Hand-over note after the visit to a maker of PVC pipe fittings

They lay a bead of sealant by hand on the rims of small pipe adapters and want a three-axis benchtop robot to do it. We could sell about 400 a year to shops like theirs. It is a middle-priced product: cost matters, but they will pay for a machine that lasts.

**The work.** The adapter is 49.5 mm high. Its round rim is 27 mm across with a wall just under 3 mm thick. Below is a plain stem, 20.3 mm across and 26.5 mm long. They want at least 30 in one load, and other jobs later.

- Needle travel over the work: 300 x 320 mm, and 100 mm vertically
- Load: 11 kg of work and fixture; 6 kg of tool on the head
- Speed: 800 mm/s level, 320 mm/s vertical
- Return to a taught point within 0.05 mm

**The place.** It stands between two stations 650 mm apart, on a bench 750 mm deep, under a shelf 1,100 mm above the bench top. Everything that moves must stay inside that. Two people lift it into place, so 42 kg at most with fixture and valve. The room is indoors, up to 35 °C. Sealant drips, and drips must not fall into the drives.

**Connections.** Wall socket, 100 to 240 V. Their teaching pendant has a 25-pin D plug, their stop-switch box a 9-pin one. The line needs a dozen 24 V signals each way on a 37-pin D plug. Reservoir and dispense controller are theirs and stand beside the robot; fluid comes in a 5 mm tube.

**Safety and upkeep.** The stop circuit must have two channels and must also shut off the valve. The tool must not drop when power fails. Operators take the valve out for cleaning every shift. That must need no tools, and the needle must come back to its height.

**Design reasoning**

**Thirty adapters under one needle**

Adapters at 45 mm pitch leave room for fingers, and six by six gives 36. The bead runs at 12 mm radius, so the outermost bead lies 112.5 + 12 = 124.5 mm from the fixture's centre. The needle reaches 129 mm ahead of that centre and 171 mm behind it. Seven rows about the same centre would need 147 mm.

The table top is 164 mm above the bench, so the rims stand at 213.5 mm. The needle travels from 176 to 276 mm and clears them by 62 mm when raised.

Three load cases follow. Table and carriage add about 2 kg to the 11 kg load, so X moves 13 kg. Y moves head, slide and tool, about 12 kg. Z lifts 6 kg of tool and about 0.8 kg of slide, 67 N.

**The table moves and the bridge stands**

A travelling bridge would keep the work still and save depth. But it would carry beam, columns, head and tool, about 20 kg, and need driving on both sides. A moving table shifts 13 kg with one motor. It costs depth: a 300 mm fixture, 300 mm of stroke and 3 mm of overrun at each end sweep 606 mm, and the bench has 750.

A single column would leave the front more open. At equal span and section, though, a cantilever sags 16 times as far as a beam on two supports. I use two columns, only 30 mm wide, bolted outside the base. That makes 560 mm overall, with 500 mm between them for the 300 mm fixture to pass.

**Belts, because of 800 mm/s**

A ball screw of 10 mm lead would turn at 4,800 rpm, too fast for a stepper. A 20-tooth pulley of 3 mm pitch moves the belt 60 mm a turn, so the motor runs at 800 rpm. Each axis gets the same five-phase stepper: 0.57 N·m running on a 9.55 mm radius gives 60 N. Before friction, that means:

- X: 60 / 13 = 4.6 m/s², so full speed after 0.17 s and 70 mm.
- Y: 60 / 12 = 5 m/s².

On X and Y, each belt span is set to 70 N. At 60 N of drive the slack side keeps 40 N, and the motor shaft carries 140 N against its 180 N rating. With 500 steps a turn and 24 microsteps, a pulse is 0.005 mm.

X runs on two 15 mm ball rails 90 mm apart, with four blocks. The full load on a corner of the table puts 108 x (0.25 + 125/112 + 135/180) = 229 N on one block; such blocks are rated in kilonewtons. At full speed X carries 0.5 x 13 x 0.8² = 4.2 J. A pair of urethane buffers at each end should take 4.9 J in 4.2 mm, still to be tested.

**A head that hangs in front of its rail**

The tool's 59 N acts 131 mm ahead of the Y rail, 7.7 N·m, and the head adds roughly 1.5. On a 15 mm rail the ball rows would carry a couple of 613 N. A 24 mm rail brings it to 383 N, shared by two blocks.

The beam is a 92 x 104 mm extrusion with a closed box at the rear against twisting. Its roof and floor alone give 2.4 million mm⁴, so 118 N at mid-span sags it 118 x 522³ / (48 x 70,000 x 2.4 million) = 0.002 mm. The carriage reaches the head through two 7 mm slots that face forward, so nothing drips in from above.

**Lifting 6 kg and not dropping it**

Driven like X, the Z motor would give 60 N. Even with the balance spring taking 13 N at the top, 54 N of weight remains, which leaves 6 N for friction and acceleration. A 20 to 50 tooth stage raises the force to 150 N and keeps 800 rpm at 320 mm/s. A screw of 10 mm lead would need 1,920 rpm.

The upright belt needs 140 N a span, so 280 N on its pulley. That is too much for the motor shaft, and a countershaft in its own two bearings carries it. The holding brake sits there too, so it still holds if the short belt breaks: 2 N·m / 9.55 mm = 209 N against 67 N.

If the upright belt itself breaks, neither brake nor spring can hold a 6 kg tool, and operators have their hands at the valve every shift. So an indexing plunger sits on the left of the head. With the slide at the top of its stroke, the operator turns the knob, and a 5 mm pin springs 4 mm deep into the slide's flange. Should the motor push down on it with its peak of 217 N, the pin carries 217 + 67 = 284 N, or 14 N/mm² in shear.

The 15 mm rail moves with the slide through two fixed blocks 47 mm apart. The tool's 59 N at 67 mm loads each with 84 N.

**Needle height without tools**

A step on the valve body rests on its holder and sets the height. A wing screw clamps it, and a gap in the ring lets the fluid elbow pass as the valve lifts out.

**Making 400 a year**

The base carries the X rails and both columns, so their seats should be milled in one set-up. A weldment would need the same milling after much cutting and fitting. Die-casting tools for a 480 x 478 mm part would not pay at this volume. I choose sand-cast A356 with 6 mm walls and 1.5° of draft.

Columns, beam, table, carriages and slide keep one section along their length, so they are 6063 extrusions, milled where they seat. Plates and blocks are milled 6061, and covers are sheet steel. Only the end caps, 800 a year, are moulded, in ABS.

**Drips**

A steel cover lies over the X drive. The carriage passes under both its edges and up to the table, so no slot opens upward. There are no bellows; the guide blocks have wipers.

**Power, stop and cables**

Supplies, relay and five boards stand on the bottom panel. A panel board in the console and a plug board in the head make seven. The 24 V supply gives 6.5 A. Ramping X and Y together at full load takes 2 x 2.3 A, with 0.5 A for Z at rest and about 0.65 A for brake, relay and fan: 5.75 A. All three axes at the end of a full ramp would draw about 7.55 A, so I have the controller never ramp Z together with the other two.

A two-channel relay shuts the outputs at once, the valve's among them, and has the controller brake the axes. It cuts the drives after 0.5 s, by which time X has stopped.

Y leads run inside the left column. The head's cable goes through a free loop 560 mm long; a cable chain would need a tray along the beam. The glands end 597 and 783 mm above the bench, so the loop can never rise above (597 + 783 + 560) / 2 = 970 mm.

**Assembly and service**

The X axis goes into the base first, then columns, beam with its Y drive, and the head, built on the bench. Console and electronics follow, then fixture and valve. The columns' and beam's dowels have 0.12 mm of play to square the bridge. With the robot laid on its side, the bottom panel comes off by 150 mm on its slack leads while the feet stay on the casting.

**Check against the brief**

- Adapters: met, 36 against 30; for other jobs the fixture plate changes on four screws.
- Travel: met, 300 x 320 x 100 mm, with 2 to 3 mm more before each buffer.
- Loads: motors and guides carry them by the sums above; the screwed joints and the bridge's twist are to be tested.
- Speeds: to be tested; they rest on the motor giving 0.57 N·m at 800 rpm.
- Return within 0.05 mm: to be tested. The pulse is fine enough, but belts stretch.
- Place: met by the machine, 560 mm wide of 650 and 606 mm in swept depth of 750, with the cable below 970 mm of 1,100; how far the cable loop and the fluid and air hoses sway sideways and back is to be tested.
- Mass: met by estimate, 37.3 kg of 42 with fixture and valve.
- Supply: met, both units take 90 to 264 V against 100 to 240 V.
- Connections: met in form, with the three D sockets and push-in fittings for the 5 mm tube; 37 pins are enough for a dozen signals each way and their 24 V. The buyer must still give the pin layouts of pendant and stop box.
- Two-channel stop, valve shut-off and tool held without power: met by design, to be proved on the first machine. Their dispense controller must shut the valve when its signal drops, which we have to ask.
- Valve out without tools, needle back at its height: met as long as the same needle stays on the valve; the valve's step sets it. If cleaning takes the needle off, a height gauge is needed, which isn't in the model yet.
- Drips from above: met; splashes from the side are not sealed out.
- 35 °C room: to be tested, above all how hot the drivers get in the base.
- Life: not shown; belts, guides, bearings and spring must be worked out for the buyer's running hours, not yet known.
- Cost: not costed; parts and assembly must be priced before release.

Some weak spots stay open. There are no encoders, so lost steps show only at the next homing; the controller must home before every load, or the motors need encoders. X and Y have no brakes and run on to their buffers if the mains fails; should these fail their test, more of them must go in, as longer ones would cost travel. Retensioning the X belt means taking off the fixture, the table, the X cover and the block under the cover's front end; easier access has to be designed. The column pads are thick and may be poorly fed in casting, so the first base should be sectioned there.

The slide's lock is worked by hand. While its plunger is out, a break of the upright belt still drops the tool. Against that the slide needs a catch that acts by itself, and none is drawn. The operating instructions must in any case begin the valve's removal with raising the slide and letting the plunger in, before any hand goes to the valve. Once the valve is back, they have the plunger pulled out and the slide homed. If the robot is started with the plunger still in, the Z motor stalls and the needle's height is lost until the next homing; a switch on the plunger, still to be added, must block the start.

design.py (build123d, millimetres) builds the pieces and their assembly, and ends with product, the parts list, where each made piece names the folder of its shop programs. Its other words: bodies: what moves as one, the first standing still; joins: how the copies of a body hold; joints: a tree, each at 0 in the pose drawn; stops: copies that meet at the end of a range; couples: gears, screws, belts and cables; springs: their two ends; cables: drawn only; order: each copy with the way it comes from, and how far; show: about six seconds of the product at work; carries: the load of its use; yearly: how many are made in a year; spec: the ratings, loads, sizes and flows of such a product; drives: what moves each axis; tools: tool points with their payload. Part 1 of 4:

FILE: design.py
"""Benchtop dispensing robot, 300 x 320 x 100: a table (X), a head on a fixed bridge (Y) and a tool slide (Z)."""

import functools
import math

from build123d import *


WIDTH, DEPTH, HEIGHT = 560, 529, 649
X_STROKE, Y_STROKE, Z_STROKE = 300, 320, 100
XY_OVERRUN, Z_OVERRUN = 3, 2  # from the end of a stroke to its buffer
TABLE_Y, HEAD_X, Z_DOWN = -229.5, -57, 61

# Sheet, threads and small standard parts
SHEET, THICK_SHEET = 1.21, 1.9  # 18 and 14 gauge; inside bend radius one thickness
BEND = 2 * SHEET
THREAD_PITCH = {3: 0.5, 4: 0.7, 5: 0.8, 6: 1, 10: 1, 20: 1.5}
CLEARANCE = {3: 3.4, 4: 4.5, 5: 5.5, 6: 6.6}
COUNTERBORE = {3: 6.5, 4: 8, 5: 9.5, 6: 11}
CLINCH_HOLE = {3: 4.2, 4: 5.4}
DOWEL_D, DOWEL_L, TABLE_DOWEL_D, TOOL_DOWEL_D = 4, 10, 5, 3
DOWEL_GRIP, DOWEL_SLIP = 0.02, 0.03  # reamed under for the pressed end of an m6 pin, and over for its free end
BRIDGE_SLIP = 0.12  # the dowels of columns and beam leave room to square the bridge
SEAT_STOCK, BLOCK_SHOULDER = 0.5, (3, 2)  # milled off the seats of an extrusion; width and height of the shoulder for a pair of guide blocks
# Diameter, height and stud. A pair at each end of X and Y takes 4.9 J in 4.2 mm, and 5.5 mm are free
BUFFER_D, BUFFER_H, BUFFER_M = 10, 10, 4
Z_BUFFER_D, Z_BUFFER_H, Z_BUFFER_M = 8, 5, 3
SEAT_PLAY, JOURNAL_PLAY = 0.03, 0.02  # room for retaining compound round and in a bearing
LOCK_WASHER_T, EARTH_LUG_T = 0.5, 0.8

# Belt drive, the same on all three axes. Its frame: z = 0 is the floor that carries it, x runs from drive pulley to idler
BELT_PITCH, BELT_W, SHORT_BELT_W = 3, 15, 9  # HTD 3M; X and Y are tensioned to 70 N and Z to 140 N, so no span goes slack at the rated force
BELT_BACK, BELT_TOOTH, BELT_CORD = 1.2, 1.17, 0.38
TEETH, BIG_TEETH, SHORT_BELT_TEETH = 20, 50, 72
PULLEY_R = TEETH * BELT_PITCH / math.tau - BELT_CORD
FLANGE_D, FLANGE_T, BELT_PLAY = 22, 1, 0.7
PULLEY_L, SHORT_PULLEY_L = (w + 2 * (FLANGE_T + BELT_PLAY) for w in (BELT_W, SHORT_BELT_W))
BELT_Z, CARRIAGE_Z, FLOOR_T = 14, 27, 6
MOTOR_W, MOTOR_L, MOTOR_FLANGE, MOTOR_PILOT, MOTOR_BOLTS = 60, 57.5, 6, 36, 50  # 60 mm stepper frame
SHAFT_D, SHAFT_L, SHAFT_FLAT = 10, 24, 0.5
IDLER_PIN_D, IDLER_PIN_GRIP, IDLER_RING_D, IDLER_RING_L = 5, 0.03, 7, 19.4
TENSIONER_X, TENSIONER_W, TENSIONER_H, FORK_GAP = (-6, 12, 30), 18, 26, IDLER_RING_L + 0.1  # nose, throat and tail
TENSION_SCREW_X, TENSION_TRAVEL, TENSION_SLOT, TENSION_SINK, TENSION_SEAT = 20, 3, 5.7, 10.5, 9
CLAMP_L, CLAMP_W, CLAMP_GROOVES, CLAMP_LAND = 24, 26, 9, 1.1
CLAMP_CHANNEL, CLAMP_GROOVE, CLAMP_DEPTH = BELT_W + 0.6, 2, BELT_TOOTH + 0.1
CAP_HOLES = [(x, BELT_Z + z) for x in (-8.5, 8.5) for z in (-10.2, 10.2)]
CLAMP_HOLES = [(x, -4.5) for x in (-4, 4)]
SENSOR_W, SENSOR_T, SENSOR_H, SENSOR_TAB, SENSOR_Y = 13.4, 7, 14, 3, 23
SENSOR_HOLES, SENSOR_LEAD, SENSOR_WAY = [(-9, 7), (-16, 7)], -4, 10  # the way lets the lead's plug through
FLAG_L, FLAG_LEG, FLAG_FOOT = 20, 19, 11.5
FLAG_HOLES = [(-5, 6.8), (5, 6.8)]

# Ball guides: rail width and height, block width, length and height over the rail's seat, gap under it, hole grid and depth, rail screw and its counterbore
MGN15 = dict(rail_w=15, rail_h=10, w=32, l=42, h=16, gap=4, holes=(20, 25), depth=4, screw=3, sink_d=6)
MGW12 = dict(rail_w=24, rail_h=8.5, w=40, l=46, h=14, gap=3.4, holes=(15, 28), depth=3.6, screw=4, sink_d=8)
RAIL_PITCH, RAIL_SINK = 40, 4.5
X_RAIL_L, Y_RAIL_L, Z_RAIL_L = 420, 450, 200

# Base: origin on the floor under the middle of its rear face
BASE_W, BASE_D, RIM_Z, DECK_Z, BASE_CORNER, DECK_EDGE = 480, 478, 25, 130, 13, 8
WALL, DRAFT, CAST_STOCK = 6, 1.5, 2
PARTING, PAD_W, PAD_TOP, PAD_STOCK = RIM_Z - CAST_STOCK, 17, 123, 5
RIB_Y, RIB_Z = (-97, -177, -297, -410), 103
X_MID, PLINTH_W, PLINTH_L, PLINTH_Z = -237, 137, 447, 137
TROUGH_L, TROUGH_W, CHANNEL_W, TROUGH_Z, SEAT_Z, SHOULDER_H, SHOULDER_L = 426, 126, 60, 111, 122, 1.5, 396
KEY_ROOM, BASE_EARTH = 8, (30, -20)  # ahead of the X jack screw, for a short key from above; earth screw on the motor pad
X_RAIL_X, X_BLOCK_Y, X_MOTOR_Y, X_CENTRES, X_SENSOR, X_FLAG = 45, 28, -55.5, 363, 55, 20
FOOT_D, FOOT_HOLE, FEET = 28, 29.5, [(x, y) for x in (-217, 217) for y in (-31, -410)]
PANEL_SCREWS = [(x, y) for x in (-228, 228) for y in (*RIB_Y[:3], -445)]
REAR_NOTCH, FRONT_NOTCH, SIDE_NOTCH = (-175, 175, 95), (-160, 60, 70), (34, 92)  # left, right and top; width and top

PANEL_W, PANEL_Y = 468, (-464, -4)
STANDOFF_H, BOARD_T, BOARD_INSET, BOARD_CORNER = 8, 1.6, 5, 2
DRIVER_SIZE, DRIVERS_AT = (120, 80), [(-145, y) for y in (-125, -215, -305)]
MAIN_SIZE, MAIN_AT = (150, 100), (0, -385)
IO_SIZE, IO_AT = (120, 140), (-18, -200)
DRIVER_PLUGS = {"home": (-44, 33), "motor": (-26, 32), "power": (53, -16), "signal": (53, 12)}
MAIN_PLUGS = {"power": (67, -15), "relay": (67, 15), "io": (-18, 43), "z step": (-68, 24), "y step": (-68, 0), "x step": (-68, -24),
              "keypad": (-44, -43), "switch box": (-18, -43), "com": (2, -43), "pendant": (24, -43), "card": (48, -43)}
IO_PLUGS = {"field": (0, 60), "bus": (0, -63)}
KEYPAD_PLUG = (8, -15)
SUPPLY_SIZE, SUPPLY_AT, SUPPLY_HOLES = (97, 159, 30), (155, -200), [(x, y) for x in (-33, 33) for y in (-39, 39)]
LOGIC_SIZE, LOGIC_AT, LOGIC_HOLES = (51, 62, 28), (165, -350), [(0, -20), (0, 20)]
SUPPLY_POLES, LOGIC_POLES, BLADE_H, LUG_T = 7, 5, 7, 1.5
FILTER_SIZE, FILTER_AT, FILTER_HOLES = (45, 50, 28), (110, -80), [(-30, 0), (30, 0)]
RELAY_SIZE, RELAY_AT, RELAY_HOLES = (45, 80, 45), (72, -270), [(0, -46), (0, 46)]
VENT, VENTS = (30, 6), [(x, y) for x in range(116, 201, 12) for y in (-440, -299)] + [(x, -400) for x in range(-188, -103, 12)]
REAR_Y, REAR_W, REAR_H, REAR_FOOT, REAR_SCREWS = -9.5, 364, 75, 18, [(x, -20.5) for x in (-165, 0, 165)]
INLET_AT, INLET_CUT, INLET_BOLTS = (110, 38), (28, 48), 40
FAN_AT, FAN_W, FAN_T, FAN_BOLTS = (-66, 38), 60, 15, 50
IO_SOCKET_AT, EARTH_AT = (-137, 40), (158, 38)
D_SUB = {9: (30.8, 25, 16.9), 25: (53, 47, 39), 37: (69.3, 63.5, 55.4)}  # flange, screw centres and shell to IEC 60807-3
D_SUB_ROOM, D_SUB_CUT_H = 3.4, 11.4  # the standard's cut-outs for mounting from behind: 20.5, 42.5 and 59.1 wide

# Console: origin in the middle of its lower front edge
CONSOLE_W, CONSOLE_Z, CONSOLE_H, CONSOLE_FLOOR, SLOPE, CONSOLE_RETURN = 456, 13, 91, 64, 15, 36
CONSOLE_SCREWS = [(x, z) for x in (-199, 199) for z in (40, 90)]  # on the base's front wall, inboard of the foot bosses
SERIAL_AT, PENDANT_AT = [(-195, 60), (-195, 33)], (-20, 34)
CARD_Y, CARD_Z, CARD_SCREWS, CARD_SLOT_Y, CARD_SLOT_L, CARD_COVER = 36, 41, 50, 43, 38, (23, 66)
READER, READER_SCREWS = (46, 13, 42), [(16, 3), (34, 3)]  # from the left cheek, under the cover's screws
KEYPAD_X, KEYPAD_UP, OVERLAY, OVERLAY_T = -146, 28, (54, 45), 0.25
DISPLAY, KEY_D, KEYS, LAMP_D, LAMPS = (20, 16), 9, [(18, -6.5), (18, 6.5)], 7, [(34, -8), (34, 8)]
KEYPAD_POSTS, KEYPAD_BOARD = [(x, y) for x in (-21, 21) for y in (-16.5, 16.5)], (-27, 43, 42)

# X cover, carriage, table and fixture
COVER_W, COVER_L, COVER_TOP, COVER_SIDE, COVER_END, COVER_SCREW_X = 140, 453, 154.5, 10, 23.5, 61
COVER_BLOCK_W, COVER_BLOCK_T, COVER_BLOCK_SCREW_X, COVER_BLOCK_PIN_X = 132, 9.5, 40, 51
X_BUFFERS = [(-16, 5.5), (16, 5.5)]
COVER_BLOCK_Y, COVER_BLOCK_H = (TROUGH_L + COVER_BLOCK_T) / 2, COVER_TOP - THICK_SHEET - PLINTH_Z
X_CARRIAGE_L = TROUGH_L - 2 * BUFFER_H - X_STROKE - 2 * XY_OVERRUN
X_CARRIAGE_T, WING_T, WING_X, POST_X, POST_W, POST_H = 8, 5.5, 64, 78, 12, 19
X_SHOULDER = (MGN15["w"] / 2 - X_RAIL_X, MGN15["w"] / 2 - X_RAIL_X + BLOCK_SHOULDER[0])  # the left blocks lie against it
TABLE_W, TABLE_L, TABLE_T, SKIRT_T, SKIRT_H = 270, 250, 7, 5, 17
TABLE_PAD, TABLE_RELIEF = (71, 96), 1  # the pads on the carriage's posts stand proud of the underside
TABLE_Z = TROUGH_Z + CARRIAGE_Z + POST_H
TABLE_SCREWS, TABLE_PINS = [(x, y) for x in (-POST_X, POST_X) for y in (-40, 40)], [(-POST_X, 0), (POST_X, 0)]
FIXTURE_W, FIXTURE_EDGE, CUP_PITCH, CUP_ROWS = 300, 6.5, 45, 6
FIXTURE_T, FIXTURE_RIM, CUP_SEAT_D = 9.53, 15, 20.5
FIXTURE_SCREWS = [(x * CUP_PITCH, y * CUP_PITCH) for x in (-2, 2) for y in (-2, 2)]
FIXTURE_PINS = [(-2 * CUP_PITCH, 0), (2 * CUP_PITCH, 0)]
CUPS = [((i - (CUP_ROWS - 1) / 2) * CUP_PITCH, (j - (CUP_ROWS - 1) / 2) * CUP_PITCH) for i in range(CUP_ROWS) for j in range(CUP_ROWS)]
CUP_D, CUP_STEM_D, CUP_H, CUP_STEM_H, CUP_HEX_H = 27, CUP_SEAT_D - 0.2, 49.5, 26.5, 9

# Columns: origin in the middle of the inner face's lower edge, x outward
BRIDGE_Y, BEAM_Z = -58, 359
COLUMN_W, COLUMN_D, COLUMN_CORNER, COLUMN_HOLLOW, COLUMN_WALL = 30, 96, 8, 6, 4
COLUMN_X, COLUMN_H = WIDTH / 2 - COLUMN_W, BEAM_Z - RIM_Z
GROOVE_Y, COLUMN_BOLT_Z, COLUMN_SEAT = 25, (18, 91), 10
COLUMN_PIN_Z, COLUMN_PIN_L, PORT_X, PORT_Y, BEAM_PIN_D = 55, 14, 11, (-32, 32), 6
WAY_Y, WAY_W, WAY_L, WAY_Z, GROMMET_T = 10.5, 11, 44, 55, 0.7  # cable ways into the column

# Beam: origin in the middle of its underside
BEAM_L, BEAM_D, BEAM_H, SLOT_H, STRIP_Z, STRIP_T = 536, 92, 104, 7, (22, 90), 3
BEAM_FLOOR, BEAM_WALL, BEAM_ROOF, WEB_Y = 6, 4, 5, -8
Y_RAIL_Z, Y_BLOCK_X, Y_BELT_Z, Y_MOTOR_X, Y_SENSOR, Y_FLAG = 70, 28, 37, -195, -17, -46
Y_BLOCK_SINK, BEAM_EARTH = 4.1, (-236, 45)
Y_SEAT = WEB_Y - CARRIAGE_Z + MGW12["h"]
Y_CARRIAGE_L, Y_CARRIAGE_T, ARM_T, LIP_H, HEAD_Y = 113, 7, 5, 16, -54
STRIP_BLOCK_X, STRIP_BLOCK_L = (Y_STROKE + Y_CARRIAGE_L) / 2 + XY_OVERRUN + BUFFER_H, 37
STRIP_BLOCK_SCREWS, STRIP_BLOCK_PIN, STRIP_SCREW_X, STRIP_SCREW_Z = (238, 252), 245, 260, (64, 76)
Y_BUFFERS = [(-16.5, -6.5), (-16.5, 6.5)]  # from the middle of the rail's seat
MOTOR_WINDOW, MOTOR_WINDOW_DEPTH, MOTOR_COVER_SCREW_X, BEAM_WAYS = 62, 9, 42, (12, -15.5)
MOTOR_LEAD_Z, LEAD_NOTCH_W, LEAD_NOTCH = 15, 11, 8  # the lead leaves the Y motor's left side
CAP_X, CAP_WALL, CAP_DRAFT, CAP_SEAT = 251, 2, 0.75, 3
CAP_SCREWS = [(y, z) for y in (-41.5, 41.5) for z in (5, 100)]
BEAM_GLAND = (-238.5, 10)
ADAPTER_AF, ADAPTER_H, GLAND_D, GLAND_NUT, GLAND_H, CABLE_D = 24, 26, 20, 28, 108, 9  # M20 x 1.5

# Head: origin in the middle of the head plate's rear face, level with the beam's underside
HEAD_W, HEAD_H, HEAD_REAR, HEAD_FRONT, BOW_ANGLE, BOW_FLAT = 116, HEIGHT - BEAM_Z, 65, -51, 15, 8
NOTCH_Y, NOTCH_Z, SKIRT_LOW, SKIRT_HIGH, SKIRT_RAMP = 6, 109, 7, 16, (-18, -28)
COVER_SCREW_Z = (13, 119, 226)
PLATE_W, PLATE_T, PLATE_Z, TOP_T = HEAD_W - 2 * SHEET - 0.08, 8, 6, 6
HEAD_SCREWS, HEAD_PINS = [(x, z) for x in (-45, 45) for z in (12, 100)], [(-33, 12), (33, 100)]
TOP_SCREW_X, REAR_TOP_X, REAR_LOW = (-18, 30), 35, [(-43, 120), (43, 120)]
HEAD_GLAND = (36, 22)
HEAD_EARTH = (35, 265)
HEAD_BOARD_SIZE, HEAD_BOARD_Z, HEAD_BOARD_HOLES, SPACER_H = (80, 34), 165, [(-35, 0), (35, 0)], 5  # behind the head plate
HEAD_PLUGS, HEAD_PLUG_ROW = {"home": 21, "motor": 0, "brake": -21}, 8  # the head cable plugs into the lower row, and the head's own leads into the upper
Z_BELT_X, Z_SHAFT_Z, Z_CENTRES, Z_MOTOR_RISE = 29, 239, 177, 5
MOTOR_TAKE_UP, MOTOR_SLOT, NUT_SLOT, NUT_SINK = 1.5, 4.6, (11.2, 7.2), 3.3  # the Z motor slides to tension the short belt
Z_RAIL_X, Z_BLOCK_Z, SEAT_T, SEAT_ENDS, SHELF_T, SHELF_X, SHELF_TOP = -5, (41, 88), 20, (17, 112), 9, 38, 75
SEAT_SHOULDER = Z_RAIL_X + MGN15["w"] / 2
SEAT_SIDES = (Z_RAIL_X - 17, SEAT_SHOULDER + BLOCK_SHOULDER[0])
SEAT_SCREWS, SEAT_PINS, Z_BUFFER_Y = [(Z_RAIL_X, 41), (Z_RAIL_X, 88), (22, 26)], [(Z_RAIL_X, 25), (Z_RAIL_X, 104)], -23.5
SHAFT_BEARING, HOUSING_D, HOUSING_L, PILOT_D, PILOT_L, HOUSING_BOLTS = (10, 22, 6), 42, 24, 26, 3, 17.5  # 6900 bearings
UNION_AT = (5.2, -9)  # from the middle cover screw on the right
BRAKE_L, BRAKE_BORE, SHAFT_COLLAR, CENTRE_HOLE = 26, 8, 13, 2
Z_SENSOR_AT, Z_SENSOR_HOLES, Z_SENSOR_LEAD = (-56, 206), [(3.5, -13), (10.5, -13)], (8, 1)
SPRING_AT, SPRING_TOP, SPRING_D, SPRING_WIRE, SPRING_COILS, SPRING_FREE, POST_NECK = (-37, -31), 277, 11, 1.2, 125, 170, 4
LOCK_X, LOCK_Y, LOCK_Z, LOCK_PIN, LOCK_HEX = (-48, -30), -16, 50, 5, (12, 11)  # plunger that holds the raised slide if the upright belt breaks
LOCK_D, LOCK_H, LOCK_SINK, LOCK_SCREWS = 16, 38, 6, [(-39, 37), (-39, 63)]

# Slide and tool: origin as the head's, on the underside of the tool plate
SLIDE_W, SLIDE_WEB, SLIDE_FLANGE, SLIDE_REAR, SLIDE_SCREWS = 58, 7, 6, -9, [(-15, 34), (15, 34)]
SLIDE_Y = -PLATE_T - SEAT_T - MGN15["h"]
STOP_Z, STOP_H, STOP_W = SEAT_ENDS[1] + Z_BUFFER_H + Z_STROKE + Z_OVERRUN, 11, 24
SLIDE_TOP, SLIDE_SHOULDER = STOP_Z + STOP_H, Z_RAIL_X - MGN15["rail_w"] / 2
FLANGE_TOP = 218  # the flange ends 13 under the motor's pulley when the slide meets its buffer
STOP_SCREWS = [(SLIDE_SHOULDER + x, STOP_Z + 4) for x in (5, 19)]
Z_RAIL_Z, Z_CLAMP_Z, Z_FLAG_Y, Z_FLAG_Z = 112, 195, -15, 201
TOOL_W, TOOL_D, TOOL_T, TOOL_FRONT, TOOL_CHAMFER = 87, 51, 10, -64, 8
TOOL_M5, TOOL_M4, TOOL_UNDER = (19, 25), 34, (40, 25)
WEB_MID, FLANGE_MID = SLIDE_Y - SLIDE_WEB / 2, (SLIDE_FLANGE - SLIDE_W) / 2
TOOL_SCREWS, TOOL_HEEL, TOOL_PINS = [(-11, WEB_MID), (11, WEB_MID)], (FLANGE_MID, -19), [(0, WEB_MID), (FLANGE_MID, -29)]
ANCHOR_SCREW_Y, ANCHOR_H = (-28, -45), 18
BRACKET_W, BRACKET_H, BRACKET_T, HOLDER_SCREW_X = 96, 32, 6, 6
BRACKET_HOLES = [(x, z) for x in (-40, -25, 25, 40) for z in (-10, 10)]
VALVE_Y, VALVE_D, VALVE_TOP_D, VALVE_BODY, VALVE_CAP, VALVE_KNOB = -104, 28, 30, (-36, 41), 16, 10
HOLDER_D, HOLDER_H, HOLDER_NECK, HOLDER_BOSS = 37, 17, 24, 20.5
HOLDER_GAP = 12
INLET_Z, INLET_ANGLE, NOZZLE_Z, NEEDLE_Z, TUBE_D = -14, -45, -59, -83, 5
AIR_Z, AIR_ANGLE = 26, 60  # the port for the air that opens the valve

RIGHT, LEFT, BACK, FRONT, UP, DOWN = (1, 0, 0), (-1, 0, 0), (0, 1, 0), (0, -1, 0), (0, 0, 1), (0, 0, -1)
STANDING = (Align.CENTER, Align.CENTER, Align.MIN)
CUT = Mode.SUBTRACT
SIDES = (-1, 1)


def tan(angle):
    return math.tan(math.radians(angle))


def polar(r, angle):
    return r * math.cos(math.radians(angle)), r * math.sin(math.radians(angle))


def grid(a, b):
    """The four corners of an a x b rectangle."""
    return [(i * a / 2, j * b / 2) for i in SIDES for j in SIDES]


def shifted(points, by):
    return [(x + by[0], y + by[1]) for x, y in points]


def board_holes(size):
    return grid(size[0] - 2 * BOARD_INSET, size[1] - 2 * BOARD_INSET)


def rail_holes(length):
    count = math.ceil(length / RAIL_PITCH - 0.25)
    return [(i - (count - 1) / 2) * RAIL_PITCH for i in range(count)]


def belt_run(teeth, small, centres):
    """Pitch radii of the two wheels, the angle at which the belt leaves them, its straight length and its whole length."""
    big_r, small_r = teeth * BELT_PITCH / math.tau, small * BELT_PITCH / math.tau
    leave = math.acos((big_r - small_r) / centres)
    straight = centres * math.sin(leave)
    return big_r, small_r, leave, straight, big_r * (math.tau - 2 * leave) + small_r * 2 * leave + 2 * straight


def short_centres():
    """The centre distance at which the short belt is taut."""
    centres = 50
    for _ in range(8):
        centres += (SHORT_BELT_TEETH * BELT_PITCH - belt_run(BIG_TEETH, TEETH, centres)[-1]) / 2
    return centres


def short_belt_mesh():
    """How far along the short belt its first tooth lies, and the angle of the motor pulley's groove that meets a tooth."""
    big_r, small_r, leave, straight, _ = belt_run(BIG_TEETH, TEETH, SHORT_CENTRES)
    first = big_r * (math.radians(-SHORT_ANGLE) - leave) % BELT_PITCH
    ahead = (first - big_r * (math.tau - 2 * leave) - straight) % BELT_PITCH
    return first, math.degrees(ahead / small_r - leave)


SHORT_CENTRES = short_centres()
SHORT_ANGLE = -90 - math.degrees(math.asin(Z_MOTOR_RISE / SHORT_CENTRES))  # from the upright belt to the short one
Z_MOTOR_AT = (Z_BELT_X - math.sqrt(SHORT_CENTRES**2 - Z_MOTOR_RISE**2), Z_SHAFT_Z + Z_MOTOR_RISE)
Z_MOTOR_BOLTS = shifted(grid(MOTOR_BOLTS, MOTOR_BOLTS), Z_MOTOR_AT)
HOUSING_HOLES = [polar(HOUSING_BOLTS, a) for a in (0, 120, 240)]
BRAKE_HOLES = [polar(HOUSING_BOLTS, a) for a in (60, 180, 300)]
BOARD_POSTS = [p for size, at in [*((DRIVER_SIZE, at) for at in DRIVERS_AT), (MAIN_SIZE, MAIN_AT), (IO_SIZE, IO_AT)] for p in shifted(board_holes(size), at)]
UNIT_SCREWS = shifted(SUPPLY_HOLES, SUPPLY_AT) + shifted(LOGIC_HOLES, LOGIC_AT)
LUG_SCREWS = shifted(FILTER_HOLES, FILTER_AT) + shifted(RELAY_HOLES, RELAY_AT)
KEYPAD = Plane((KEYPAD_X, polar(KEYPAD_UP, SLOPE)[0], CONSOLE_H + polar(KEYPAD_UP, SLOPE)[1]), x_dir=RIGHT, z_dir=(0, -tan(SLOPE), 1))
FRONT_WALL = Plane((0, -BASE_D, RIM_Z), x_dir=RIGHT, z_dir=(0, -1, tan(DRAFT)))
CONSOLE_WALL = Plane((0, DEPTH - BASE_D, RIM_Z - CONSOLE_Z), x_dir=RIGHT, z_dir=FRONT_WALL.z_dir)


# ---------------------------------------------------------------- features


def block(x, y, z, mode=Mode.ADD):
    """A box between two limits on each axis."""
    with Locations((sum(x) / 2, sum(y) / 2, sum(z) / 2)):
        Box(abs(x[1] - x[0]), abs(y[1] - y[0]), abs(z[1] - z[0]), mode=mode)


def patch(x, y, radius=0, mode=Mode.ADD):
    """A rectangle between two limits on each axis of the sketch."""
    with Locations((sum(x) / 2, sum(y) / 2)):
        if radius:
            RectangleRounded(abs(x[1] - x[0]), abs(y[1] - y[0]), radius, mode=mode)
        else:
            Rectangle(abs(x[1] - x[0]), abs(y[1] - y[0]), mode=mode)


def across(size, about=0):
    return about - size / 2, about + size / 2


def rod(points, way, d, length, mode=Mode.ADD):
    with Locations(*(Plane(p, z_dir=way) for p in points)):
        Cylinder(d / 2, length, align=STANDING, mode=mode)


def drill(points, way, d, depth):
    rod(points, way, d, depth, CUT)


def tap(points, way, m, depth, through=False):
    """Tapped holes; a blind one is drilled two pitches deeper than its thread."""
    drill(points, way, m, depth)
    if not through:
        drill(points, way, m - THREAD_PITCH[m], depth + 2 * THREAD_PITCH[m])


def counterbore(points, way, m, depth, sink):
    drill(points, way, CLEARANCE[m], depth)
    drill(points, way, COUNTERBORE[m], sink)


def countersink(points, way, m, depth):
    drill(points, way, CLEARANCE[m], depth)
    with Locations(*(Plane(p, z_dir=way) for p in points)):
        Cone(1.12 * m, m / 2, 0.62 * m, align=STANDING, mode=CUT)


def pocket(plane, x, y, depth, radius):
    """A milled pocket, sunk from the plane against its normal."""
    with BuildSketch(plane, mode=Mode.PRIVATE) as outline:
        patch(x, y, radius)
    extrude(outline.sketch, amount=depth, dir=-plane.z_dir, mode=CUT)


def turned(*points):
    """The half section of a turned piece, from (diameter, z) pairs."""
    with BuildSketch(Plane.XZ, mode=Mode.PRIVATE) as half:
        with BuildLine():
            Polyline(*((d / 2, z) for d, z in points), close=True)
        make_face()
    return half.sketch


def folded(plane, *points, t=SHEET):
    """The section of bent sheet: one face runs through the points, and the metal lies to their left."""
    line = [Vector(p) for p in points]
    ways = [(b - a).normalized() for a, b in zip(line, line[1:])]
    lefts = [Vector(-w.Y, w.X) for w in ways]
    far = [p + (a + b) * (t / (1 + a.dot(b))) for p, a, b in zip(line, lefts[:1] + lefts, lefts + lefts[-1:])]
    with BuildSketch(plane, mode=Mode.PRIVATE) as section:
        with BuildLine():
            Polyline(*line, *far[::-1], close=True)
        make_face()
        for near, other, a, b in zip(line[1:], far[1:], ways, ways[1:]):
            outer, inner = (near, other) if a.cross(b).Z > 0 else (other, near)
            fillet(section.vertices().sort_by_distance(outer)[0], 2 * t)
            fillet(section.vertices().sort_by_distance(inner)[0], t)
    return section.sketch


def drafted(x, y, z, radius, blend=0):
    """A cast block of size x by y at z[0], which narrows with draft toward z[1] and is blended there."""
    with BuildPart(mode=Mode.PRIVATE) as lump:
        with BuildSketch(Plane.XY.offset(z[0])):
            patch(x, y, radius)
        extrude(amount=z[1] - z[0], taper=DRAFT)
        if blend:
            fillet(lump.edges().group_by(Axis.Z)[-1 if z[1] > z[0] else 0], blend)
    return lump.part


def d_outline(width, height):
    """The D of a D-subminiature shell."""
    with BuildSketch(mode=Mode.PRIVATE) as shape:
        Trapezoid(width + 1, height, 80, rotation=180)
        fillet(shape.vertices(), 2)
    return shape.sketch


def socket_cutout(pins):
    """Panel cut-out for a D-subminiature socket that is mounted from behind."""
    _, centres, shell = D_SUB[pins]
    add(d_outline(shell + D_SUB_ROOM, D_SUB_CUT_H), mode=CUT)
    with Locations((-centres / 2, 0), (centres / 2, 0)):
        Circle(3.2 / 2, mode=CUT)


# ---------------------------------------------------------------- base and console


@functools.cache
def base_form():
    """The outside of the base as it leaves the sand, with stock on rim, column pads, plinth and trough."""
    half, top, inset = BASE_W / 2, PLINTH_Z + CAST_STOCK, 2 * CAST_STOCK
    with BuildPart() as form:
        add(drafted((-half, half), (0, -BASE_D), (RIM_Z, DECK_Z), BASE_CORNER, DECK_EDGE))
        extrude(form.faces().sort_by(Axis.Z)[0], amount=CAST_STOCK, taper=-DRAFT)
        add(drafted(across(PLINTH_W), across(PLINTH_L, X_MID), (DECK_Z - 1, top), 3))
        fillet(form.faces().filter_by(Plane.XY).sort_by(Axis.Z)[-2].inner_wires()[0].edges(), 2)
        for side in SIDES:
            for y in across(2 * GROOVE_Y, BRIDGE_Y):  # pads for the columns
                add(drafted((side * (half - 14), side * (COLUMN_X + PAD_STOCK)), across(PAD_W, y), (PARTING, PAD_TOP), 4))
        add(drafted(across(TROUGH_W - inset), across(TROUGH_L - inset, X_MID), (top, SEAT_Z + SHOULDER_H + CAST_STOCK), 7, 3), mode=CUT)
        add(drafted(across(CHANNEL_W - inset), across(TROUGH_L - inset - 8, X_MID), (SEAT_Z + 4, TROUGH_Z + CAST_STOCK), 7, 3), mode=CUT)
    return form.part


@functools.cache
def base_room():
    """The room in the base, between its ribs and bosses, and the openings in its walls"""
    half, inside, wide = BASE_W / 2, WALL + (RIB_Z - RIM_Z) * tan(DRAFT) + 0.5, BASE_W / 2 + 20
    bays = list(zip((-inside, *(y - WALL / 2 for y in RIB_Y)), (*(y + WALL / 2 for y in RIB_Y), inside - BASE_D)))
    ends, flank = across(TROUGH_L + 2 * WALL, X_MID), TROUGH_W / 2 + WALL
    with BuildPart() as room:
        add(drafted((WALL - half, half - WALL), (-WALL, WALL - BASE_D), (RIM_Z, RIB_Z), BASE_CORNER - WALL))
        extrude(room.faces().sort_by(Axis.Z)[0], amount=CAST_STOCK, taper=-DRAFT)
        for rear, front in bays:  # pockets between the cross ribs, under the deck and under the rail seats
            for side in SIDES:
                add(drafted((side * flank, side * (half - inside)), (rear, front), (RIB_Z, DECK_Z - WALL), 7, 3))
                add(drafted((side * (CHANNEL_W / 2 + WALL), side * (flank + 15)), (min(rear - 1, ends[1]), max(front + 1, ends[0])), (RIB_Z, SEAT_Z - 8), 5, 3))
        for x, y in FEET + PANEL_SCREWS:  # bosses for feet and bottom panel
            r = 10 if (x, y) in FEET else 7.5
            add(drafted((x - math.copysign(r, x), math.copysign(wide, x)), across(2 * r, y), (DECK_Z, PARTING - 1), r - 0.5), mode=CUT)
        for (left, right, top), y in ((REAR_NOTCH, 0), (FRONT_NOTCH, -BASE_D)):  # for the rear panel, and for the console's cables
            add(drafted((left, right), across(30, y), (PARTING, top), 3.5, 3))
        add(drafted((-wide, 2 * WALL - half), across(SIDE_NOTCH[0], BRIDGE_Y), (PARTING, SIDE_NOTCH[1]), 5, 3))  # cable way to the left column
    return room.part


def motor_pad():
    """What is faced for the X motor under the trough."""
    with BuildSketch(Plane.XY.offset(TROUGH_Z - FLOOR_T), mode=Mode.PRIVATE) as pad:
        patch(across(MOTOR_W + 32), across(MOTOR_W + 12, X_MOTOR_Y + 4), 10)
    return pad.sketch


def make_base():
    length, shoulder = across(TROUGH_L, X_MID), X_RAIL_X - MGN15["rail_w"] / 2
    with BuildPart() as base:
        add(base_form())
        add(base_room(), mode=CUT)
        block(across(WIDTH), (10, -DEPTH), (0, RIM_Z), CUT)
        block(across(WIDTH), (10, -DEPTH), (PLINTH_Z, PLINTH_Z + 10), CUT)
        # The trough with its rail seats and shoulders
        plinth = Plane.XY.offset(PLINTH_Z)
        pocket(plinth, across(TROUGH_W), length, PLINTH_Z - SEAT_Z - SHOULDER_H, 6.5)
        pocket(plinth, across(CHANNEL_W), (length[0] - KEY_ROOM, length[1]), PLINTH_Z - TROUGH_Z, 6.5)
        with BuildSketch(plinth):
            patch(across(TROUGH_W), length, 6.5)
            patch(across(2 * shoulder), across(SHOULDER_L, X_MID), mode=CUT)
        extrude(amount=SEAT_Z - PLINTH_Z, mode=CUT)
        tap([(x, X_MID + y, SEAT_Z) for x in across(2 * X_RAIL_X) for y in rail_holes(X_RAIL_L)], DOWN, 3, 9, through=True)
        tap([(x, X_MID + y, PLINTH_Z) for x, y in grid(2 * COVER_BLOCK_SCREW_X, 2 * COVER_BLOCK_Y)], DOWN, 4, 8)
        drill([(x, X_MID + y, PLINTH_Z) for x, y in grid(2 * COVER_BLOCK_PIN_X, 2 * COVER_BLOCK_Y)], DOWN, DOWEL_D - DOWEL_GRIP, 7)
        # Motor seat, tensioner and home sensor
        extrude(motor_pad(), amount=-FLOOR_T, mode=CUT)
        drill([(0, X_MOTOR_Y, TROUGH_Z)], DOWN, MOTOR_PILOT + 0.1, FLOOR_T)
        tap([(x, X_MOTOR_Y + y, TROUGH_Z) for x, y in grid(MOTOR_BOLTS, MOTOR_BOLTS)], DOWN, 4, FLOOR_T, through=True)
        tap([(0, X_MOTOR_Y - X_CENTRES - TENSION_SCREW_X, TROUGH_Z)], DOWN, 5, 8, through=True)
        tap([(SENSOR_Y - y, X_MOTOR_Y - X_SENSOR + x, TROUGH_Z) for x, y in SENSOR_HOLES], DOWN, 3, 8, through=True)
        drill([(SENSOR_Y, X_MOTOR_Y - X_SENSOR + SENSOR_LEAD, TROUGH_Z)], DOWN, SENSOR_WAY, 8)
        drill([(0, -BASE_D, TROUGH_Z + TENSION_SEAT / 2)], BACK, 3.5, 30)  # a straight driver reaches the jack screw before the console is on
        tap([(*BASE_EARTH, TROUGH_Z - FLOOR_T)], UP, 4, 6)
        # Column seats
        for side in SIDES:
            block((side * COLUMN_X, side * WIDTH), (10, -DEPTH), (0, DECK_Z), CUT)
            tap([(side * COLUMN_X, y, RIM_Z + z) for y in across(2 * GROOVE_Y, BRIDGE_Y) for z in COLUMN_BOLT_Z], (-side, 0, 0), 6, 11.5)
            drill([(side * COLUMN_X, y, RIM_Z + COLUMN_PIN_Z) for y in across(2 * GROOVE_Y, BRIDGE_Y)], (-side, 0, 0), DOWEL_D - DOWEL_GRIP, 7)
        # Feet, bottom panel and console
        tap([(x, y, RIM_Z) for x, y in FEET], UP, 5, 13)
        tap([(x, y, RIM_Z) for x, y in PANEL_SCREWS], UP, 4, 10)
        drill([FRONT_WALL.from_local_coords((x, z - RIM_Z, 1)) for x, z in CONSOLE_SCREWS], -FRONT_WALL.z_dir, CLEARANCE[4] + 0.3, WALL + 2)
    return base.part


def make_bottom_panel():
    with BuildPart() as panel:
        with BuildSketch():
            patch(across(PANEL_W), PANEL_Y, 8)
            holes = [(FEET, FOOT_HOLE), (PANEL_SCREWS + REAR_SCREWS, CLEARANCE[4]), (UNIT_SCREWS, CLEARANCE[3]), (BOARD_POSTS, CLINCH_HOLE[3]), (LUG_SCREWS, CLINCH_HOLE[4])]
            for points, d in holes:
                with Locations(*points):
                    Circle(d / 2, mode=CUT)
            with Locations(*VENTS):
                SlotOverall(*VENT, rotation=90, mode=CUT)
        extrude(amount=-THICK_SHEET)
    return panel.part


def make_rear_panel():
    with BuildPart() as panel:
        extrude(folded(Plane.YZ, (-REAR_FOOT, 0), (0, 0), (0, REAR_H)), amount=REAR_W / 2, both=True)
        with BuildSketch(Plane.XZ):
            patch(across(REAR_W), (BEND + 3, REAR_H))
            with Locations(IO_SOCKET_AT):
                socket_cutout(37)
            with Locations(INLET_AT):
                RectangleRounded(*INLET_CUT, 1, mode=CUT)
            with Locations(*shifted([(x, 0) for x in across(INLET_BOLTS)], INLET_AT), *shifted(grid(FAN_BOLTS, FAN_BOLTS), FAN_AT)):
                Circle(CLEARANCE[3] / 2, mode=CUT)
            with Locations(EARTH_AT):
                Circle(4 / 2, mode=CUT)
            for x in range(-20, 21, 8):  # fan grille
                with Locations((FAN_AT[0] + x, FAN_AT[1])):
                    SlotOverall(2 * math.sqrt(27**2 - x**2), VENT[1], rotation=90, mode=CUT)
        block(across(REAR_W), (0, -SHEET), (BEND + 3, REAR_H), CUT)
        extrude(amount=SHEET)
        drill([(x, y - REAR_Y, SHEET) for x, y in REAR_SCREWS], DOWN, CLINCH_HOLE[4], SHEET)
    return panel.part


def make_console():
    half, under = CONSOLE_W / 2, RIM_Z - CONSOLE_Z - 1
    wall = lambda z: DEPTH - BASE_D + (z - RIM_Z + CONSOLE_Z) * tan(DRAFT)
    slope = lambda y: CONSOLE_H + y * tan(SLOPE)
    reach = wall(slope(DEPTH - BASE_D)) - 0.5
    knee = CONSOLE_H - BEND * tan((90 - SLOPE) / 2)
    with BuildPart() as console:
        # Floor, front and slope
        extrude(folded(Plane.YZ, (reach, slope(reach)), (0, CONSOLE_H), (0, 0), (CONSOLE_FLOOR, 0)), amount=half - BEND, both=True)
        extrude(folded(Plane.YZ, (reach, slope(reach)), (2.5, slope(2.5))), amount=half - SHEET - 0.2, both=True)
        extrude(folded(Plane.YZ, (BEND + 0.5, 0), (CONSOLE_FLOOR, 0)), amount=half - SHEET - 0.2, both=True)
        # Cheeks, and their flanges that lie on the base's drafted wall
        extrude(folded(Plane.XY.offset(BEND), (-half, 5), (-half, 0), (half, 0), (half, 5)), amount=knee - BEND, dir=UP)
        for side in SIDES:
            top = slope(reach - BEND)
            with BuildSketch(Plane.YZ.offset(side * (half - SHEET / 2))):
                with BuildLine():
                    Polyline((BEND + 0.5, 0), (CONSOLE_FLOOR, 0), (CONSOLE_FLOOR, under), (wall(under) - BEND, under), (wall(top) - BEND, top), (BEND + 0.5, slope(BEND + 0.5)), close=True)
                make_face()
            extrude(amount=SHEET / 2, both=True)
            upright = Plane(CONSOLE_WALL.from_local_coords((0, 2, 0)), x_dir=RIGHT, z_dir=CONSOLE_WALL.y_dir)
            corner = [(side * half, -6), (side * half, 0), (side * (half - CONSOLE_RETURN), 0)]
            extrude(folded(upright, *corner[::side]), amount=86, dir=upright.z_dir)
        drill([CONSOLE_WALL.from_local_coords((x, z - RIM_Z, 0)) for x, z in CONSOLE_SCREWS], CONSOLE_WALL.z_dir, CLINCH_HOLE[4], SHEET)
        # Sockets, card slot and keypad
        for pins, (x, z) in [(9, SERIAL_AT[0]), (9, SERIAL_AT[1]), (25, PENDANT_AT)]:
            with BuildSketch(Plane.XZ.shift_origin((x, 0, z))):
                add(d_outline(D_SUB[pins][2] + D_SUB_ROOM, D_SUB_CUT_H))
                with Locations(*((x, 0) for x in across(D_SUB[pins][1]))):
                    Circle(3.2 / 2)
            extrude(amount=SHEET, dir=BACK, mode=CUT)
        pocket(Plane((-half, 0, 0), x_dir=FRONT, z_dir=LEFT), across(4, -CARD_SLOT_Y), across(CARD_SLOT_L + 2, CARD_Z), SHEET, 1)
        drill([(-half, CARD_Y, z) for z in across(CARD_SCREWS, CARD_Z)], RIGHT, CLINCH_HOLE[3], SHEET)
        drill([(x, y, 0) for x, y in shifted(READER_SCREWS, (SHEET - half, CARD_Y))], UP, CLEARANCE[3], SHEET)
        pocket(KEYPAD, across(DISPLAY[0] + 1), across(DISPLAY[1] + 1), SHEET, 0.5)
        for points, d in ((KEYS, KEY_D + 1), (LAMPS, LAMP_D + 0.5), (KEYPAD_POSTS, CLINCH_HOLE[3])):
            drill([KEYPAD.from_local_coords(p) for p in points], -KEYPAD.z_dir, d, SHEET)
        posts = [KEYPAD.from_local_coords(p) for p in KEYPAD_POSTS if p[1] < 0]
        drill([(p.X, p.Y + p.Z * tan(SLOPE), 0) for p in posts], UP, 9, SHEET)  # the driver reaches the keypad's screws through the floor
    return console.part


def make_card_cover():
    with BuildPart() as cover:
        with BuildSketch():
            with Locations((-1, 0)):
                RectangleRounded(*CARD_COVER, 2)
            with Locations(*((0, y) for y in across(CARD_SCREWS))):
                Circle(CLEARANCE[3] / 2, mode=CUT)
        extrude(amount=SHEET)
    return cover.part


def make_overlay():
    with BuildPart() as overlay:
        with BuildSketch():
            RectangleRounded(*OVERLAY, 4)
            RectangleRounded(DISPLAY[0] + 0.5, DISPLAY[1] + 0.5, 0.5, mode=CUT)
            with Locations(*KEYS):
                Circle((KEY_D + 0.5) / 2, mode=CUT)
        extrude(amount=OVERLAY_T)
    return overlay.part


def board(x, y, holes):
    with BuildPart() as bare:
        with BuildSketch():
            patch(x, y, BOARD_CORNER)
            with Locations(*holes):
                Circle(3.2 / 2, mode=CUT)
        extrude(amount=BOARD_T)
    return bare.part


def make_driver_board():
    return board(*map(across, DRIVER_SIZE), board_holes(DRIVER_SIZE))


def make_main_board():
    return board(*map(across, MAIN_SIZE), board_holes(MAIN_SIZE))


def make_io_board():
    return board(*map(across, IO_SIZE), board_holes(IO_SIZE))


def make_head_board():
    return board(*map(across, HEAD_BOARD_SIZE), HEAD_BOARD_HOLES)


def make_panel_board():
    return board(KEYPAD_BOARD[:2], across(KEYPAD_BOARD[2]), KEYPAD_POSTS)


# ---------------------------------------------------------------- belt drive, for all three axes


def make_tensioner():  # a fork that holds the idler's pin at both ends
    nose, throat, tail = TENSIONER_X
    with BuildPart() as tensioner:
        with BuildSketch():
            patch((nose, tail), across(TENSIONER_W), 2)
            with Locations((TENSION_SCREW_X, 0)):
                SlotCenterToCenter(TENSION_TRAVEL, TENSION_SLOT, mode=CUT)
            Circle((IDLER_PIN_D - IDLER_PIN_GRIP) / 2, mode=CUT)
        extrude(amount=TENSIONER_H)
        block((nose, throat), across(TENSIONER_W), across(FORK_GAP, BELT_Z), CUT)
        with BuildSketch(Plane.XY.offset(TENSION_SEAT)), Locations((TENSION_SCREW_X, 0)):  # the clamp screw's head lies under the carriage
            SlotCenterToCenter(TENSION_TRAVEL, TENSION_SINK)
        extrude(amount=TENSIONER_H, mode=CUT)
        tap([(tail, 0, TENSION_SEAT / 2)], LEFT, 4, tail - TENSION_SCREW_X, through=True)  # jack screw, which bears on the clamp screw
    return tensioner.part


def make_belt_block():
    face = -PULLEY_R - CLAMP_LAND
    with BuildPart() as clamp:
        block(across(CLAMP_L), (face, 0), across(CLAMP_W, BELT_Z))
        block(across(CLAMP_L), (face, -PULLEY_R), across(CLAMP_CHANNEL, BELT_Z), CUT)
        with BuildSketch(Plane.XZ.offset(PULLEY_R)):
            with Locations((0, BELT_Z)), GridLocations(BELT_PITCH, 0, CLAMP_GROOVES, 1):
                SlotOverall(CLAMP_CHANNEL, CLAMP_GROOVE, rotation=90)
        extrude(amount=-CLAMP_DEPTH, mode=CUT)
        tap([(x, face, z) for x, z in CAP_HOLES], BACK, 3, -face, through=True)
        tap([(x, y, CARRIAGE_Z) for x, y in CLAMP_HOLES], DOWN, 3, 8)
    return clamp.part


def make_belt_cap():
    with BuildPart() as cap:
        with BuildSketch():
            RectangleRounded(CLAMP_L, CLAMP_W - 0.4, 2)
            with Locations(*shifted(CAP_HOLES, (0, -BELT_Z))):
                Circle(3.2 / 2, mode=CUT)
        extrude(amount=THICK_SHEET)
    return cap.part


def make_home_flag():
    with BuildPart() as flag:
        extrude(folded(Plane.YZ, (FLAG_FOOT, 0), (-SHEET / 2, 0), (-SHEET / 2, -FLAG_LEG)), amount=FLAG_L / 2, both=True)
        drill([(x, y, 0) for x, y in FLAG_HOLES], DOWN, CLEARANCE[3], SHEET)
    return flag.part


# ---------------------------------------------------------------- X axis


def make_cover_block():
    with BuildPart() as end:
        Box(COVER_BLOCK_W, COVER_BLOCK_T, COVER_BLOCK_H, align=STANDING)
        counterbore([(x, 0, COVER_BLOCK_H) for x in across(2 * COVER_BLOCK_SCREW_X)], DOWN, 4, COVER_BLOCK_H, 6.5)
        tap([(x, 0, COVER_BLOCK_H) for x in across(2 * COVER_SCREW_X)], DOWN, 3, 7)
        drill([(x, 0, 0) for x in across(2 * COVER_BLOCK_PIN_X)], UP, DOWEL_D + DOWEL_SLIP, 7)
        tap([(x, COVER_BLOCK_T / 2, z) for x, z in X_BUFFERS], FRONT, BUFFER_M, COVER_BLOCK_T, through=True)
    return end.part


def make_x_cover():
    x, y, t = COVER_W / 2, COVER_L / 2, THICK_SHEET
    with BuildPart() as cover:
        extrude(folded(Plane.XZ, (x, -COVER_SIDE), (x, 0), (-x, 0), (-x, -COVER_SIDE), t=t), amount=y - 2 * t, both=True)
        extrude(folded(Plane.YZ, (y, -COVER_END), (y, 0), (-y, 0), (-y, -COVER_END), t=t), amount=x - 2 * t, both=True)
        for side in SIDES:
            block((-x, x), (side * y, side * (y - t)), (-2 * t - 0.5, -COVER_END))
        drill([(*p, 0) for p in grid(2 * COVER_SCREW_X, 2 * COVER_BLOCK_Y)], DOWN, CLEARANCE[3], t)
    return cover.part


def x_carriage_section():
    """As extruded, with stock on the underside, the shoulder and the posts."""
    (inner, outer), top = across(POST_W, POST_X), POST_H + SEAT_STOCK
    right = [(outer, -SEAT_STOCK), (outer, top), (inner, top), (inner, WING_T), (WING_X, WING_T), (WING_X - 3, X_CARRIAGE_T)]
    with BuildSketch(Plane.XZ) as section:
        Polygon(*right, *((-x, z) for x, z in right[::-1]), align=None)
        patch((X_SHOULDER[0] - SEAT_STOCK, X_SHOULDER[1] + SEAT_STOCK), (-BLOCK_SHOULDER[1], 0))
        fillet(section.vertices(), SEAT_STOCK)
    return section.sketch


X_BLOCK_SCREWS = [(x + b, y + a) for x, y in grid(2 * X_RAIL_X, 2 * X_BLOCK_Y) for a, b in grid(*MGN15["holes"])]


def make_x_carriage():
    with BuildPart() as carriage:
        extrude(x_carriage_section(), amount=X_CARRIAGE_L / 2, both=True)
        for edge, side in zip(X_SHOULDER, SIDES):  # seat for the blocks, on each side of the shoulder
            block((edge, side * TABLE_W), across(X_CARRIAGE_L), (-POST_H, 0), CUT)
        block(across(TABLE_W), across(X_CARRIAGE_L), (POST_H, 2 * POST_H), CUT)
        counterbore([(x, y, X_CARRIAGE_T) for x, y in X_BLOCK_SCREWS + [(b, -a) for a, b in CLAMP_HOLES]], DOWN, 3, X_CARRIAGE_T, 3.2)
        tap([(SENSOR_Y - y, -X_FLAG + x, X_CARRIAGE_T) for x, y in FLAG_HOLES], DOWN, 3, X_CARRIAGE_T, through=True)
        tap([(x, y, POST_H) for x, y in TABLE_SCREWS], DOWN, 4, 11)
        drill([(x, y, POST_H) for x, y in TABLE_PINS], DOWN, DOWEL_D - DOWEL_GRIP, 7)
    return carriage.part


def table_section():
    """As extruded, with stock on the top and the pads."""
    with BuildSketch(Plane.XZ) as section:
        patch(across(TABLE_W), (TABLE_T - SKIRT_H, TABLE_T + SEAT_STOCK))
        patch(across(TABLE_W - 2 * SKIRT_T), (-SKIRT_H, TABLE_RELIEF), mode=CUT)
        for side in SIDES:
            patch([side * x for x in TABLE_PAD], (-SEAT_STOCK, TABLE_T))
        fillet(section.vertices(), SEAT_STOCK)
    return section.sketch

def make_table():
    with BuildPart() as table:
        extrude(table_section(), amount=TABLE_L / 2, both=True)
        block(across(TABLE_W), across(TABLE_L), (TABLE_T, 2 * TABLE_T), CUT)
        block(across(2 * TABLE_PAD[1]), across(TABLE_L), (-TABLE_T, 0), CUT)
        counterbore([(x, y, TABLE_T) for x, y in TABLE_SCREWS], DOWN, 4, TABLE_T, 4.2)
        drill([(x, y, TABLE_T) for x, y in TABLE_PINS], DOWN, DOWEL_D + DOWEL_SLIP, TABLE_T)
        tap([(x, y, TABLE_T) for x, y in FIXTURE_SCREWS], DOWN, 4, TABLE_T, through=True)
        drill([(x, y, TABLE_T) for x, y in FIXTURE_PINS], DOWN, TABLE_DOWEL_D - DOWEL_GRIP, TABLE_T)
    return table.part


def make_fixture_plate():
    with BuildPart() as plate:
        with BuildSketch():
            RectangleRounded(FIXTURE_W, FIXTURE_W, 2)
        extrude(amount=FIXTURE_T)
        with BuildSketch():  # rebate under the rim
            Rectangle(FIXTURE_W, FIXTURE_W)
            Rectangle(FIXTURE_W - 2 * FIXTURE_RIM, FIXTURE_W - 2 * FIXTURE_RIM, mode=CUT)
        extrude(amount=FIXTURE_T - FIXTURE_EDGE, mode=CUT)
        drill([(x, y, FIXTURE_T) for x, y in CUPS], DOWN, CUP_SEAT_D, FIXTURE_T)
        countersink([(x, y, FIXTURE_T) for x, y in FIXTURE_SCREWS], DOWN, 4, FIXTURE_T)
        drill([(x, y, FIXTURE_T) for x, y in FIXTURE_PINS], DOWN, TABLE_DOWEL_D + DOWEL_SLIP, FIXTURE_T)
    return plate.part


# ---------------------------------------------------------------- bridge and Y axis


def waisted(inset=0, start=0, grow=0):
    """The outline that columns and end caps share: two round corners and a hollow outer face."""
    a, b, r = COLUMN_W - COLUMN_CORNER, COLUMN_D / 2 - COLUMN_CORNER + grow, COLUMN_CORNER
    gap = r - COLUMN_HOLLOW
    big = (b * b + gap * gap - r * r) / (2 * COLUMN_HOLLOW)
    meet = math.degrees(math.atan2(-b, gap + big))
    corner = lambda side, angle: (a + polar(r - inset, angle)[0], side * (b + polar(r - inset, angle)[1]))
    with BuildSketch(mode=Mode.PRIVATE) as outline:
        with BuildLine():
            Polyline(corner(1, 90), (start, b + r - inset), (start, inset - b - r), corner(-1, 90))
            for side in SIDES:
                ThreePointArc(corner(side, 90), corner(side, 45), corner(side, meet))
            ThreePointArc(corner(1, meet), (COLUMN_W - COLUMN_HOLLOW - inset, 0), corner(-1, meet))
        make_face()
    return outline.sketch


def column_section():
    with BuildSketch() as section:
        add(waisted())
        fillet(section.vertices().group_by(Axis.X)[0], 2)
        add(waisted(COLUMN_WALL, COLUMN_WALL), mode=CUT)
        patch((1, COLUMN_W - COLUMN_HOLLOW - 1), across(COLUMN_WALL))  # web and screw ports
        with Locations(*((PORT_X, y) for y in (0, *PORT_Y))):
            Circle(5.5)
        for side in SIDES:
            patch((1, COLUMN_SEAT), (side * (GROOVE_Y - 7), side * (GROOVE_Y + 10)))
            patch((-1, 2), across(4.5, side * GROOVE_Y), mode=CUT)  # T-slot for M4 nuts
            patch((2, 5.5), across(7.4, side * GROOVE_Y), 0.5, CUT)
        with Locations(*((PORT_X, y) for y in (0, *PORT_Y))):
            Circle((6 - THREAD_PITCH[6]) / 2, mode=CUT)
    return section.sketch


def make_column():
    bolts = [(y, z) for y in across(2 * GROOVE_Y) for z in COLUMN_BOLT_Z]
    with BuildPart() as column:
        extrude(column_section(), amount=COLUMN_H)
        drill([(0, y, z) for y, z in bolts], RIGHT, CLEARANCE[6], COLUMN_SEAT)
        drill([(COLUMN_SEAT, y, z) for y, z in bolts], RIGHT, COUNTERBORE[6], COLUMN_W)
        drill([(0, y, COLUMN_PIN_Z) for y in across(2 * GROOVE_Y)], RIGHT, DOWEL_D + BRIDGE_SLIP, COLUMN_SEAT + 4)  # the dowels reach through the T-slots
        tap([(PORT_X, y, COLUMN_H) for y in PORT_Y], DOWN, 6, 16, through=True)
        drill([(PORT_X, 0, COLUMN_H)], DOWN, BEAM_PIN_D - DOWEL_GRIP, 12)
        for y in across(2 * WAY_Y):
            pocket(Plane((0, 0, 0), x_dir=FRONT, z_dir=LEFT), across(WAY_W, y), across(WAY_L, WAY_Z), COLUMN_WALL, 5)
    return column.part


def beam_section():
    front, back = across(BEAM_D)
    rib = across(MGW12["rail_w"] + 6, Y_RAIL_Z)
    with BuildSketch(Plane.YZ) as section:
        patch((front, back), (0, BEAM_H), 1)
        patch((WEB_Y + FLOOR_T, back - BEAM_WALL), (BEAM_FLOOR, BEAM_H - BEAM_ROOF), 0.8, CUT)  # closed rear box
        patch((front + STRIP_T, WEB_Y), (BEAM_FLOOR, BEAM_H - BEAM_ROOF), 0.8, CUT)
        patch((front - 1, front + 2 * STRIP_T), (STRIP_Z[0] - SLOT_H, STRIP_Z[1] + SLOT_H), mode=CUT)
        patch((Y_SEAT - 1, WEB_Y + 1), rib, 0.8)  # hollow rib under the rail
        patch((Y_SEAT + 7, WEB_Y), (rib[0] + 4, rib[1] - 4), 1, CUT)
        for y, z in CAP_SCREWS:  # screw ports for the end caps
            patch((y - math.copysign(3.2, y), y + math.copysign(3.2, y)), (STRIP_Z[1] + SLOT_H, BEAM_H - 1) if z > BEAM_H / 2 else (1, z + 2.8))
        with Locations(*CAP_SCREWS):
            Circle((3 - THREAD_PITCH[3]) / 2, mode=CUT)
    return section.sketch


def make_beam():
    rear, web = Plane((0, BEAM_D / 2, 0), x_dir=LEFT, z_dir=BACK), lambda x, z: (Y_MOTOR_X + x, WEB_Y, Y_BELT_Z + z)
    ports = [(side * (COLUMN_X + PORT_X), y) for side in SIDES for y in PORT_Y]
    with BuildPart() as beam:
        extrude(beam_section(), amount=BEAM_L / 2, both=True)
        # Rail seat with its shoulder
        block(across(BEAM_L), (Y_SEAT - 2, Y_SEAT), (Y_RAIL_Z - MGW12["rail_w"] / 2, Y_RAIL_Z + 16), CUT)
        seats = rail_holes(Y_RAIL_L) + [side * x for side in SIDES for x in STRIP_BLOCK_SCREWS]
        tap([(x, Y_SEAT, Y_RAIL_Z) for x in seats], BACK, 4, 7, through=True)
        drill([(x, Y_SEAT, Y_RAIL_Z) for x in across(2 * STRIP_BLOCK_PIN)], BACK, DOWEL_D - DOWEL_GRIP, 7)
        # Motor, tensioner, home sensor and earth screw
        tap([(BEAM_EARTH[0], WEB_Y, BEAM_EARTH[1])], BACK, 4, FLOOR_T, through=True)
        pocket(rear, across(MOTOR_WINDOW, -Y_MOTOR_X), across(MOTOR_WINDOW, Y_BELT_Z), MOTOR_WINDOW_DEPTH, 5)
        pocket(rear, (-Y_MOTOR_X, MOTOR_WINDOW / 2 + LEAD_NOTCH - Y_MOTOR_X), across(LEAD_NOTCH_W, Y_BELT_Z + MOTOR_LEAD_Z), MOTOR_WINDOW_DEPTH, 5)
        drill([web(0, 0)], BACK, MOTOR_PILOT + 0.1, FLOOR_T)
        tap([(x, y + FLOOR_T, z) for x, y, z in (web(*p) for p in grid(MOTOR_BOLTS, MOTOR_BOLTS))], FRONT, 4, FLOOR_T + 2, through=True)
        tap([web(-2 * Y_MOTOR_X + TENSION_SCREW_X, 0)], BACK, 5, FLOOR_T, through=True)
        tap([web(Y_SENSOR + x, y - SENSOR_Y) for x, y in SENSOR_HOLES], BACK, 3, FLOOR_T, through=True)
        tap([(x, BEAM_D / 2, Y_BELT_Z) for x in across(2 * MOTOR_COVER_SCREW_X, Y_MOTOR_X)], FRONT, 3, BEAM_WALL, through=True)
        # Bolts to the columns, key holes above them under the end caps, and the cable ways
        drill([(x, y, 0) for x, y in ports], UP, CLEARANCE[6], BEAM_FLOOR)
        drill([(x, 0, 0) for x in across(2 * (COLUMN_X + PORT_X))], UP, BEAM_PIN_D + BRIDGE_SLIP, BEAM_FLOOR + 2)
        drill([(x, y, BEAM_H) for x, y in ports], DOWN, 8, BEAM_ROOF)
        for y in BEAM_WAYS:
            pocket(Plane((0, 0, 0), x_dir=RIGHT, z_dir=DOWN), (-BEAM_L / 2 - 10, -COLUMN_X - 1), across(WAY_W + 2, -y), BEAM_FLOOR, 5)
        tap([(*BEAM_GLAND, BEAM_H)], DOWN, GLAND_D, BEAM_ROOF, through=True)
        for side in SIDES:
            tap([(side * BEAM_L / 2, y, z) for y, z in CAP_SCREWS], (-side, 0, 0), 3, 8, through=True)
    return beam.part
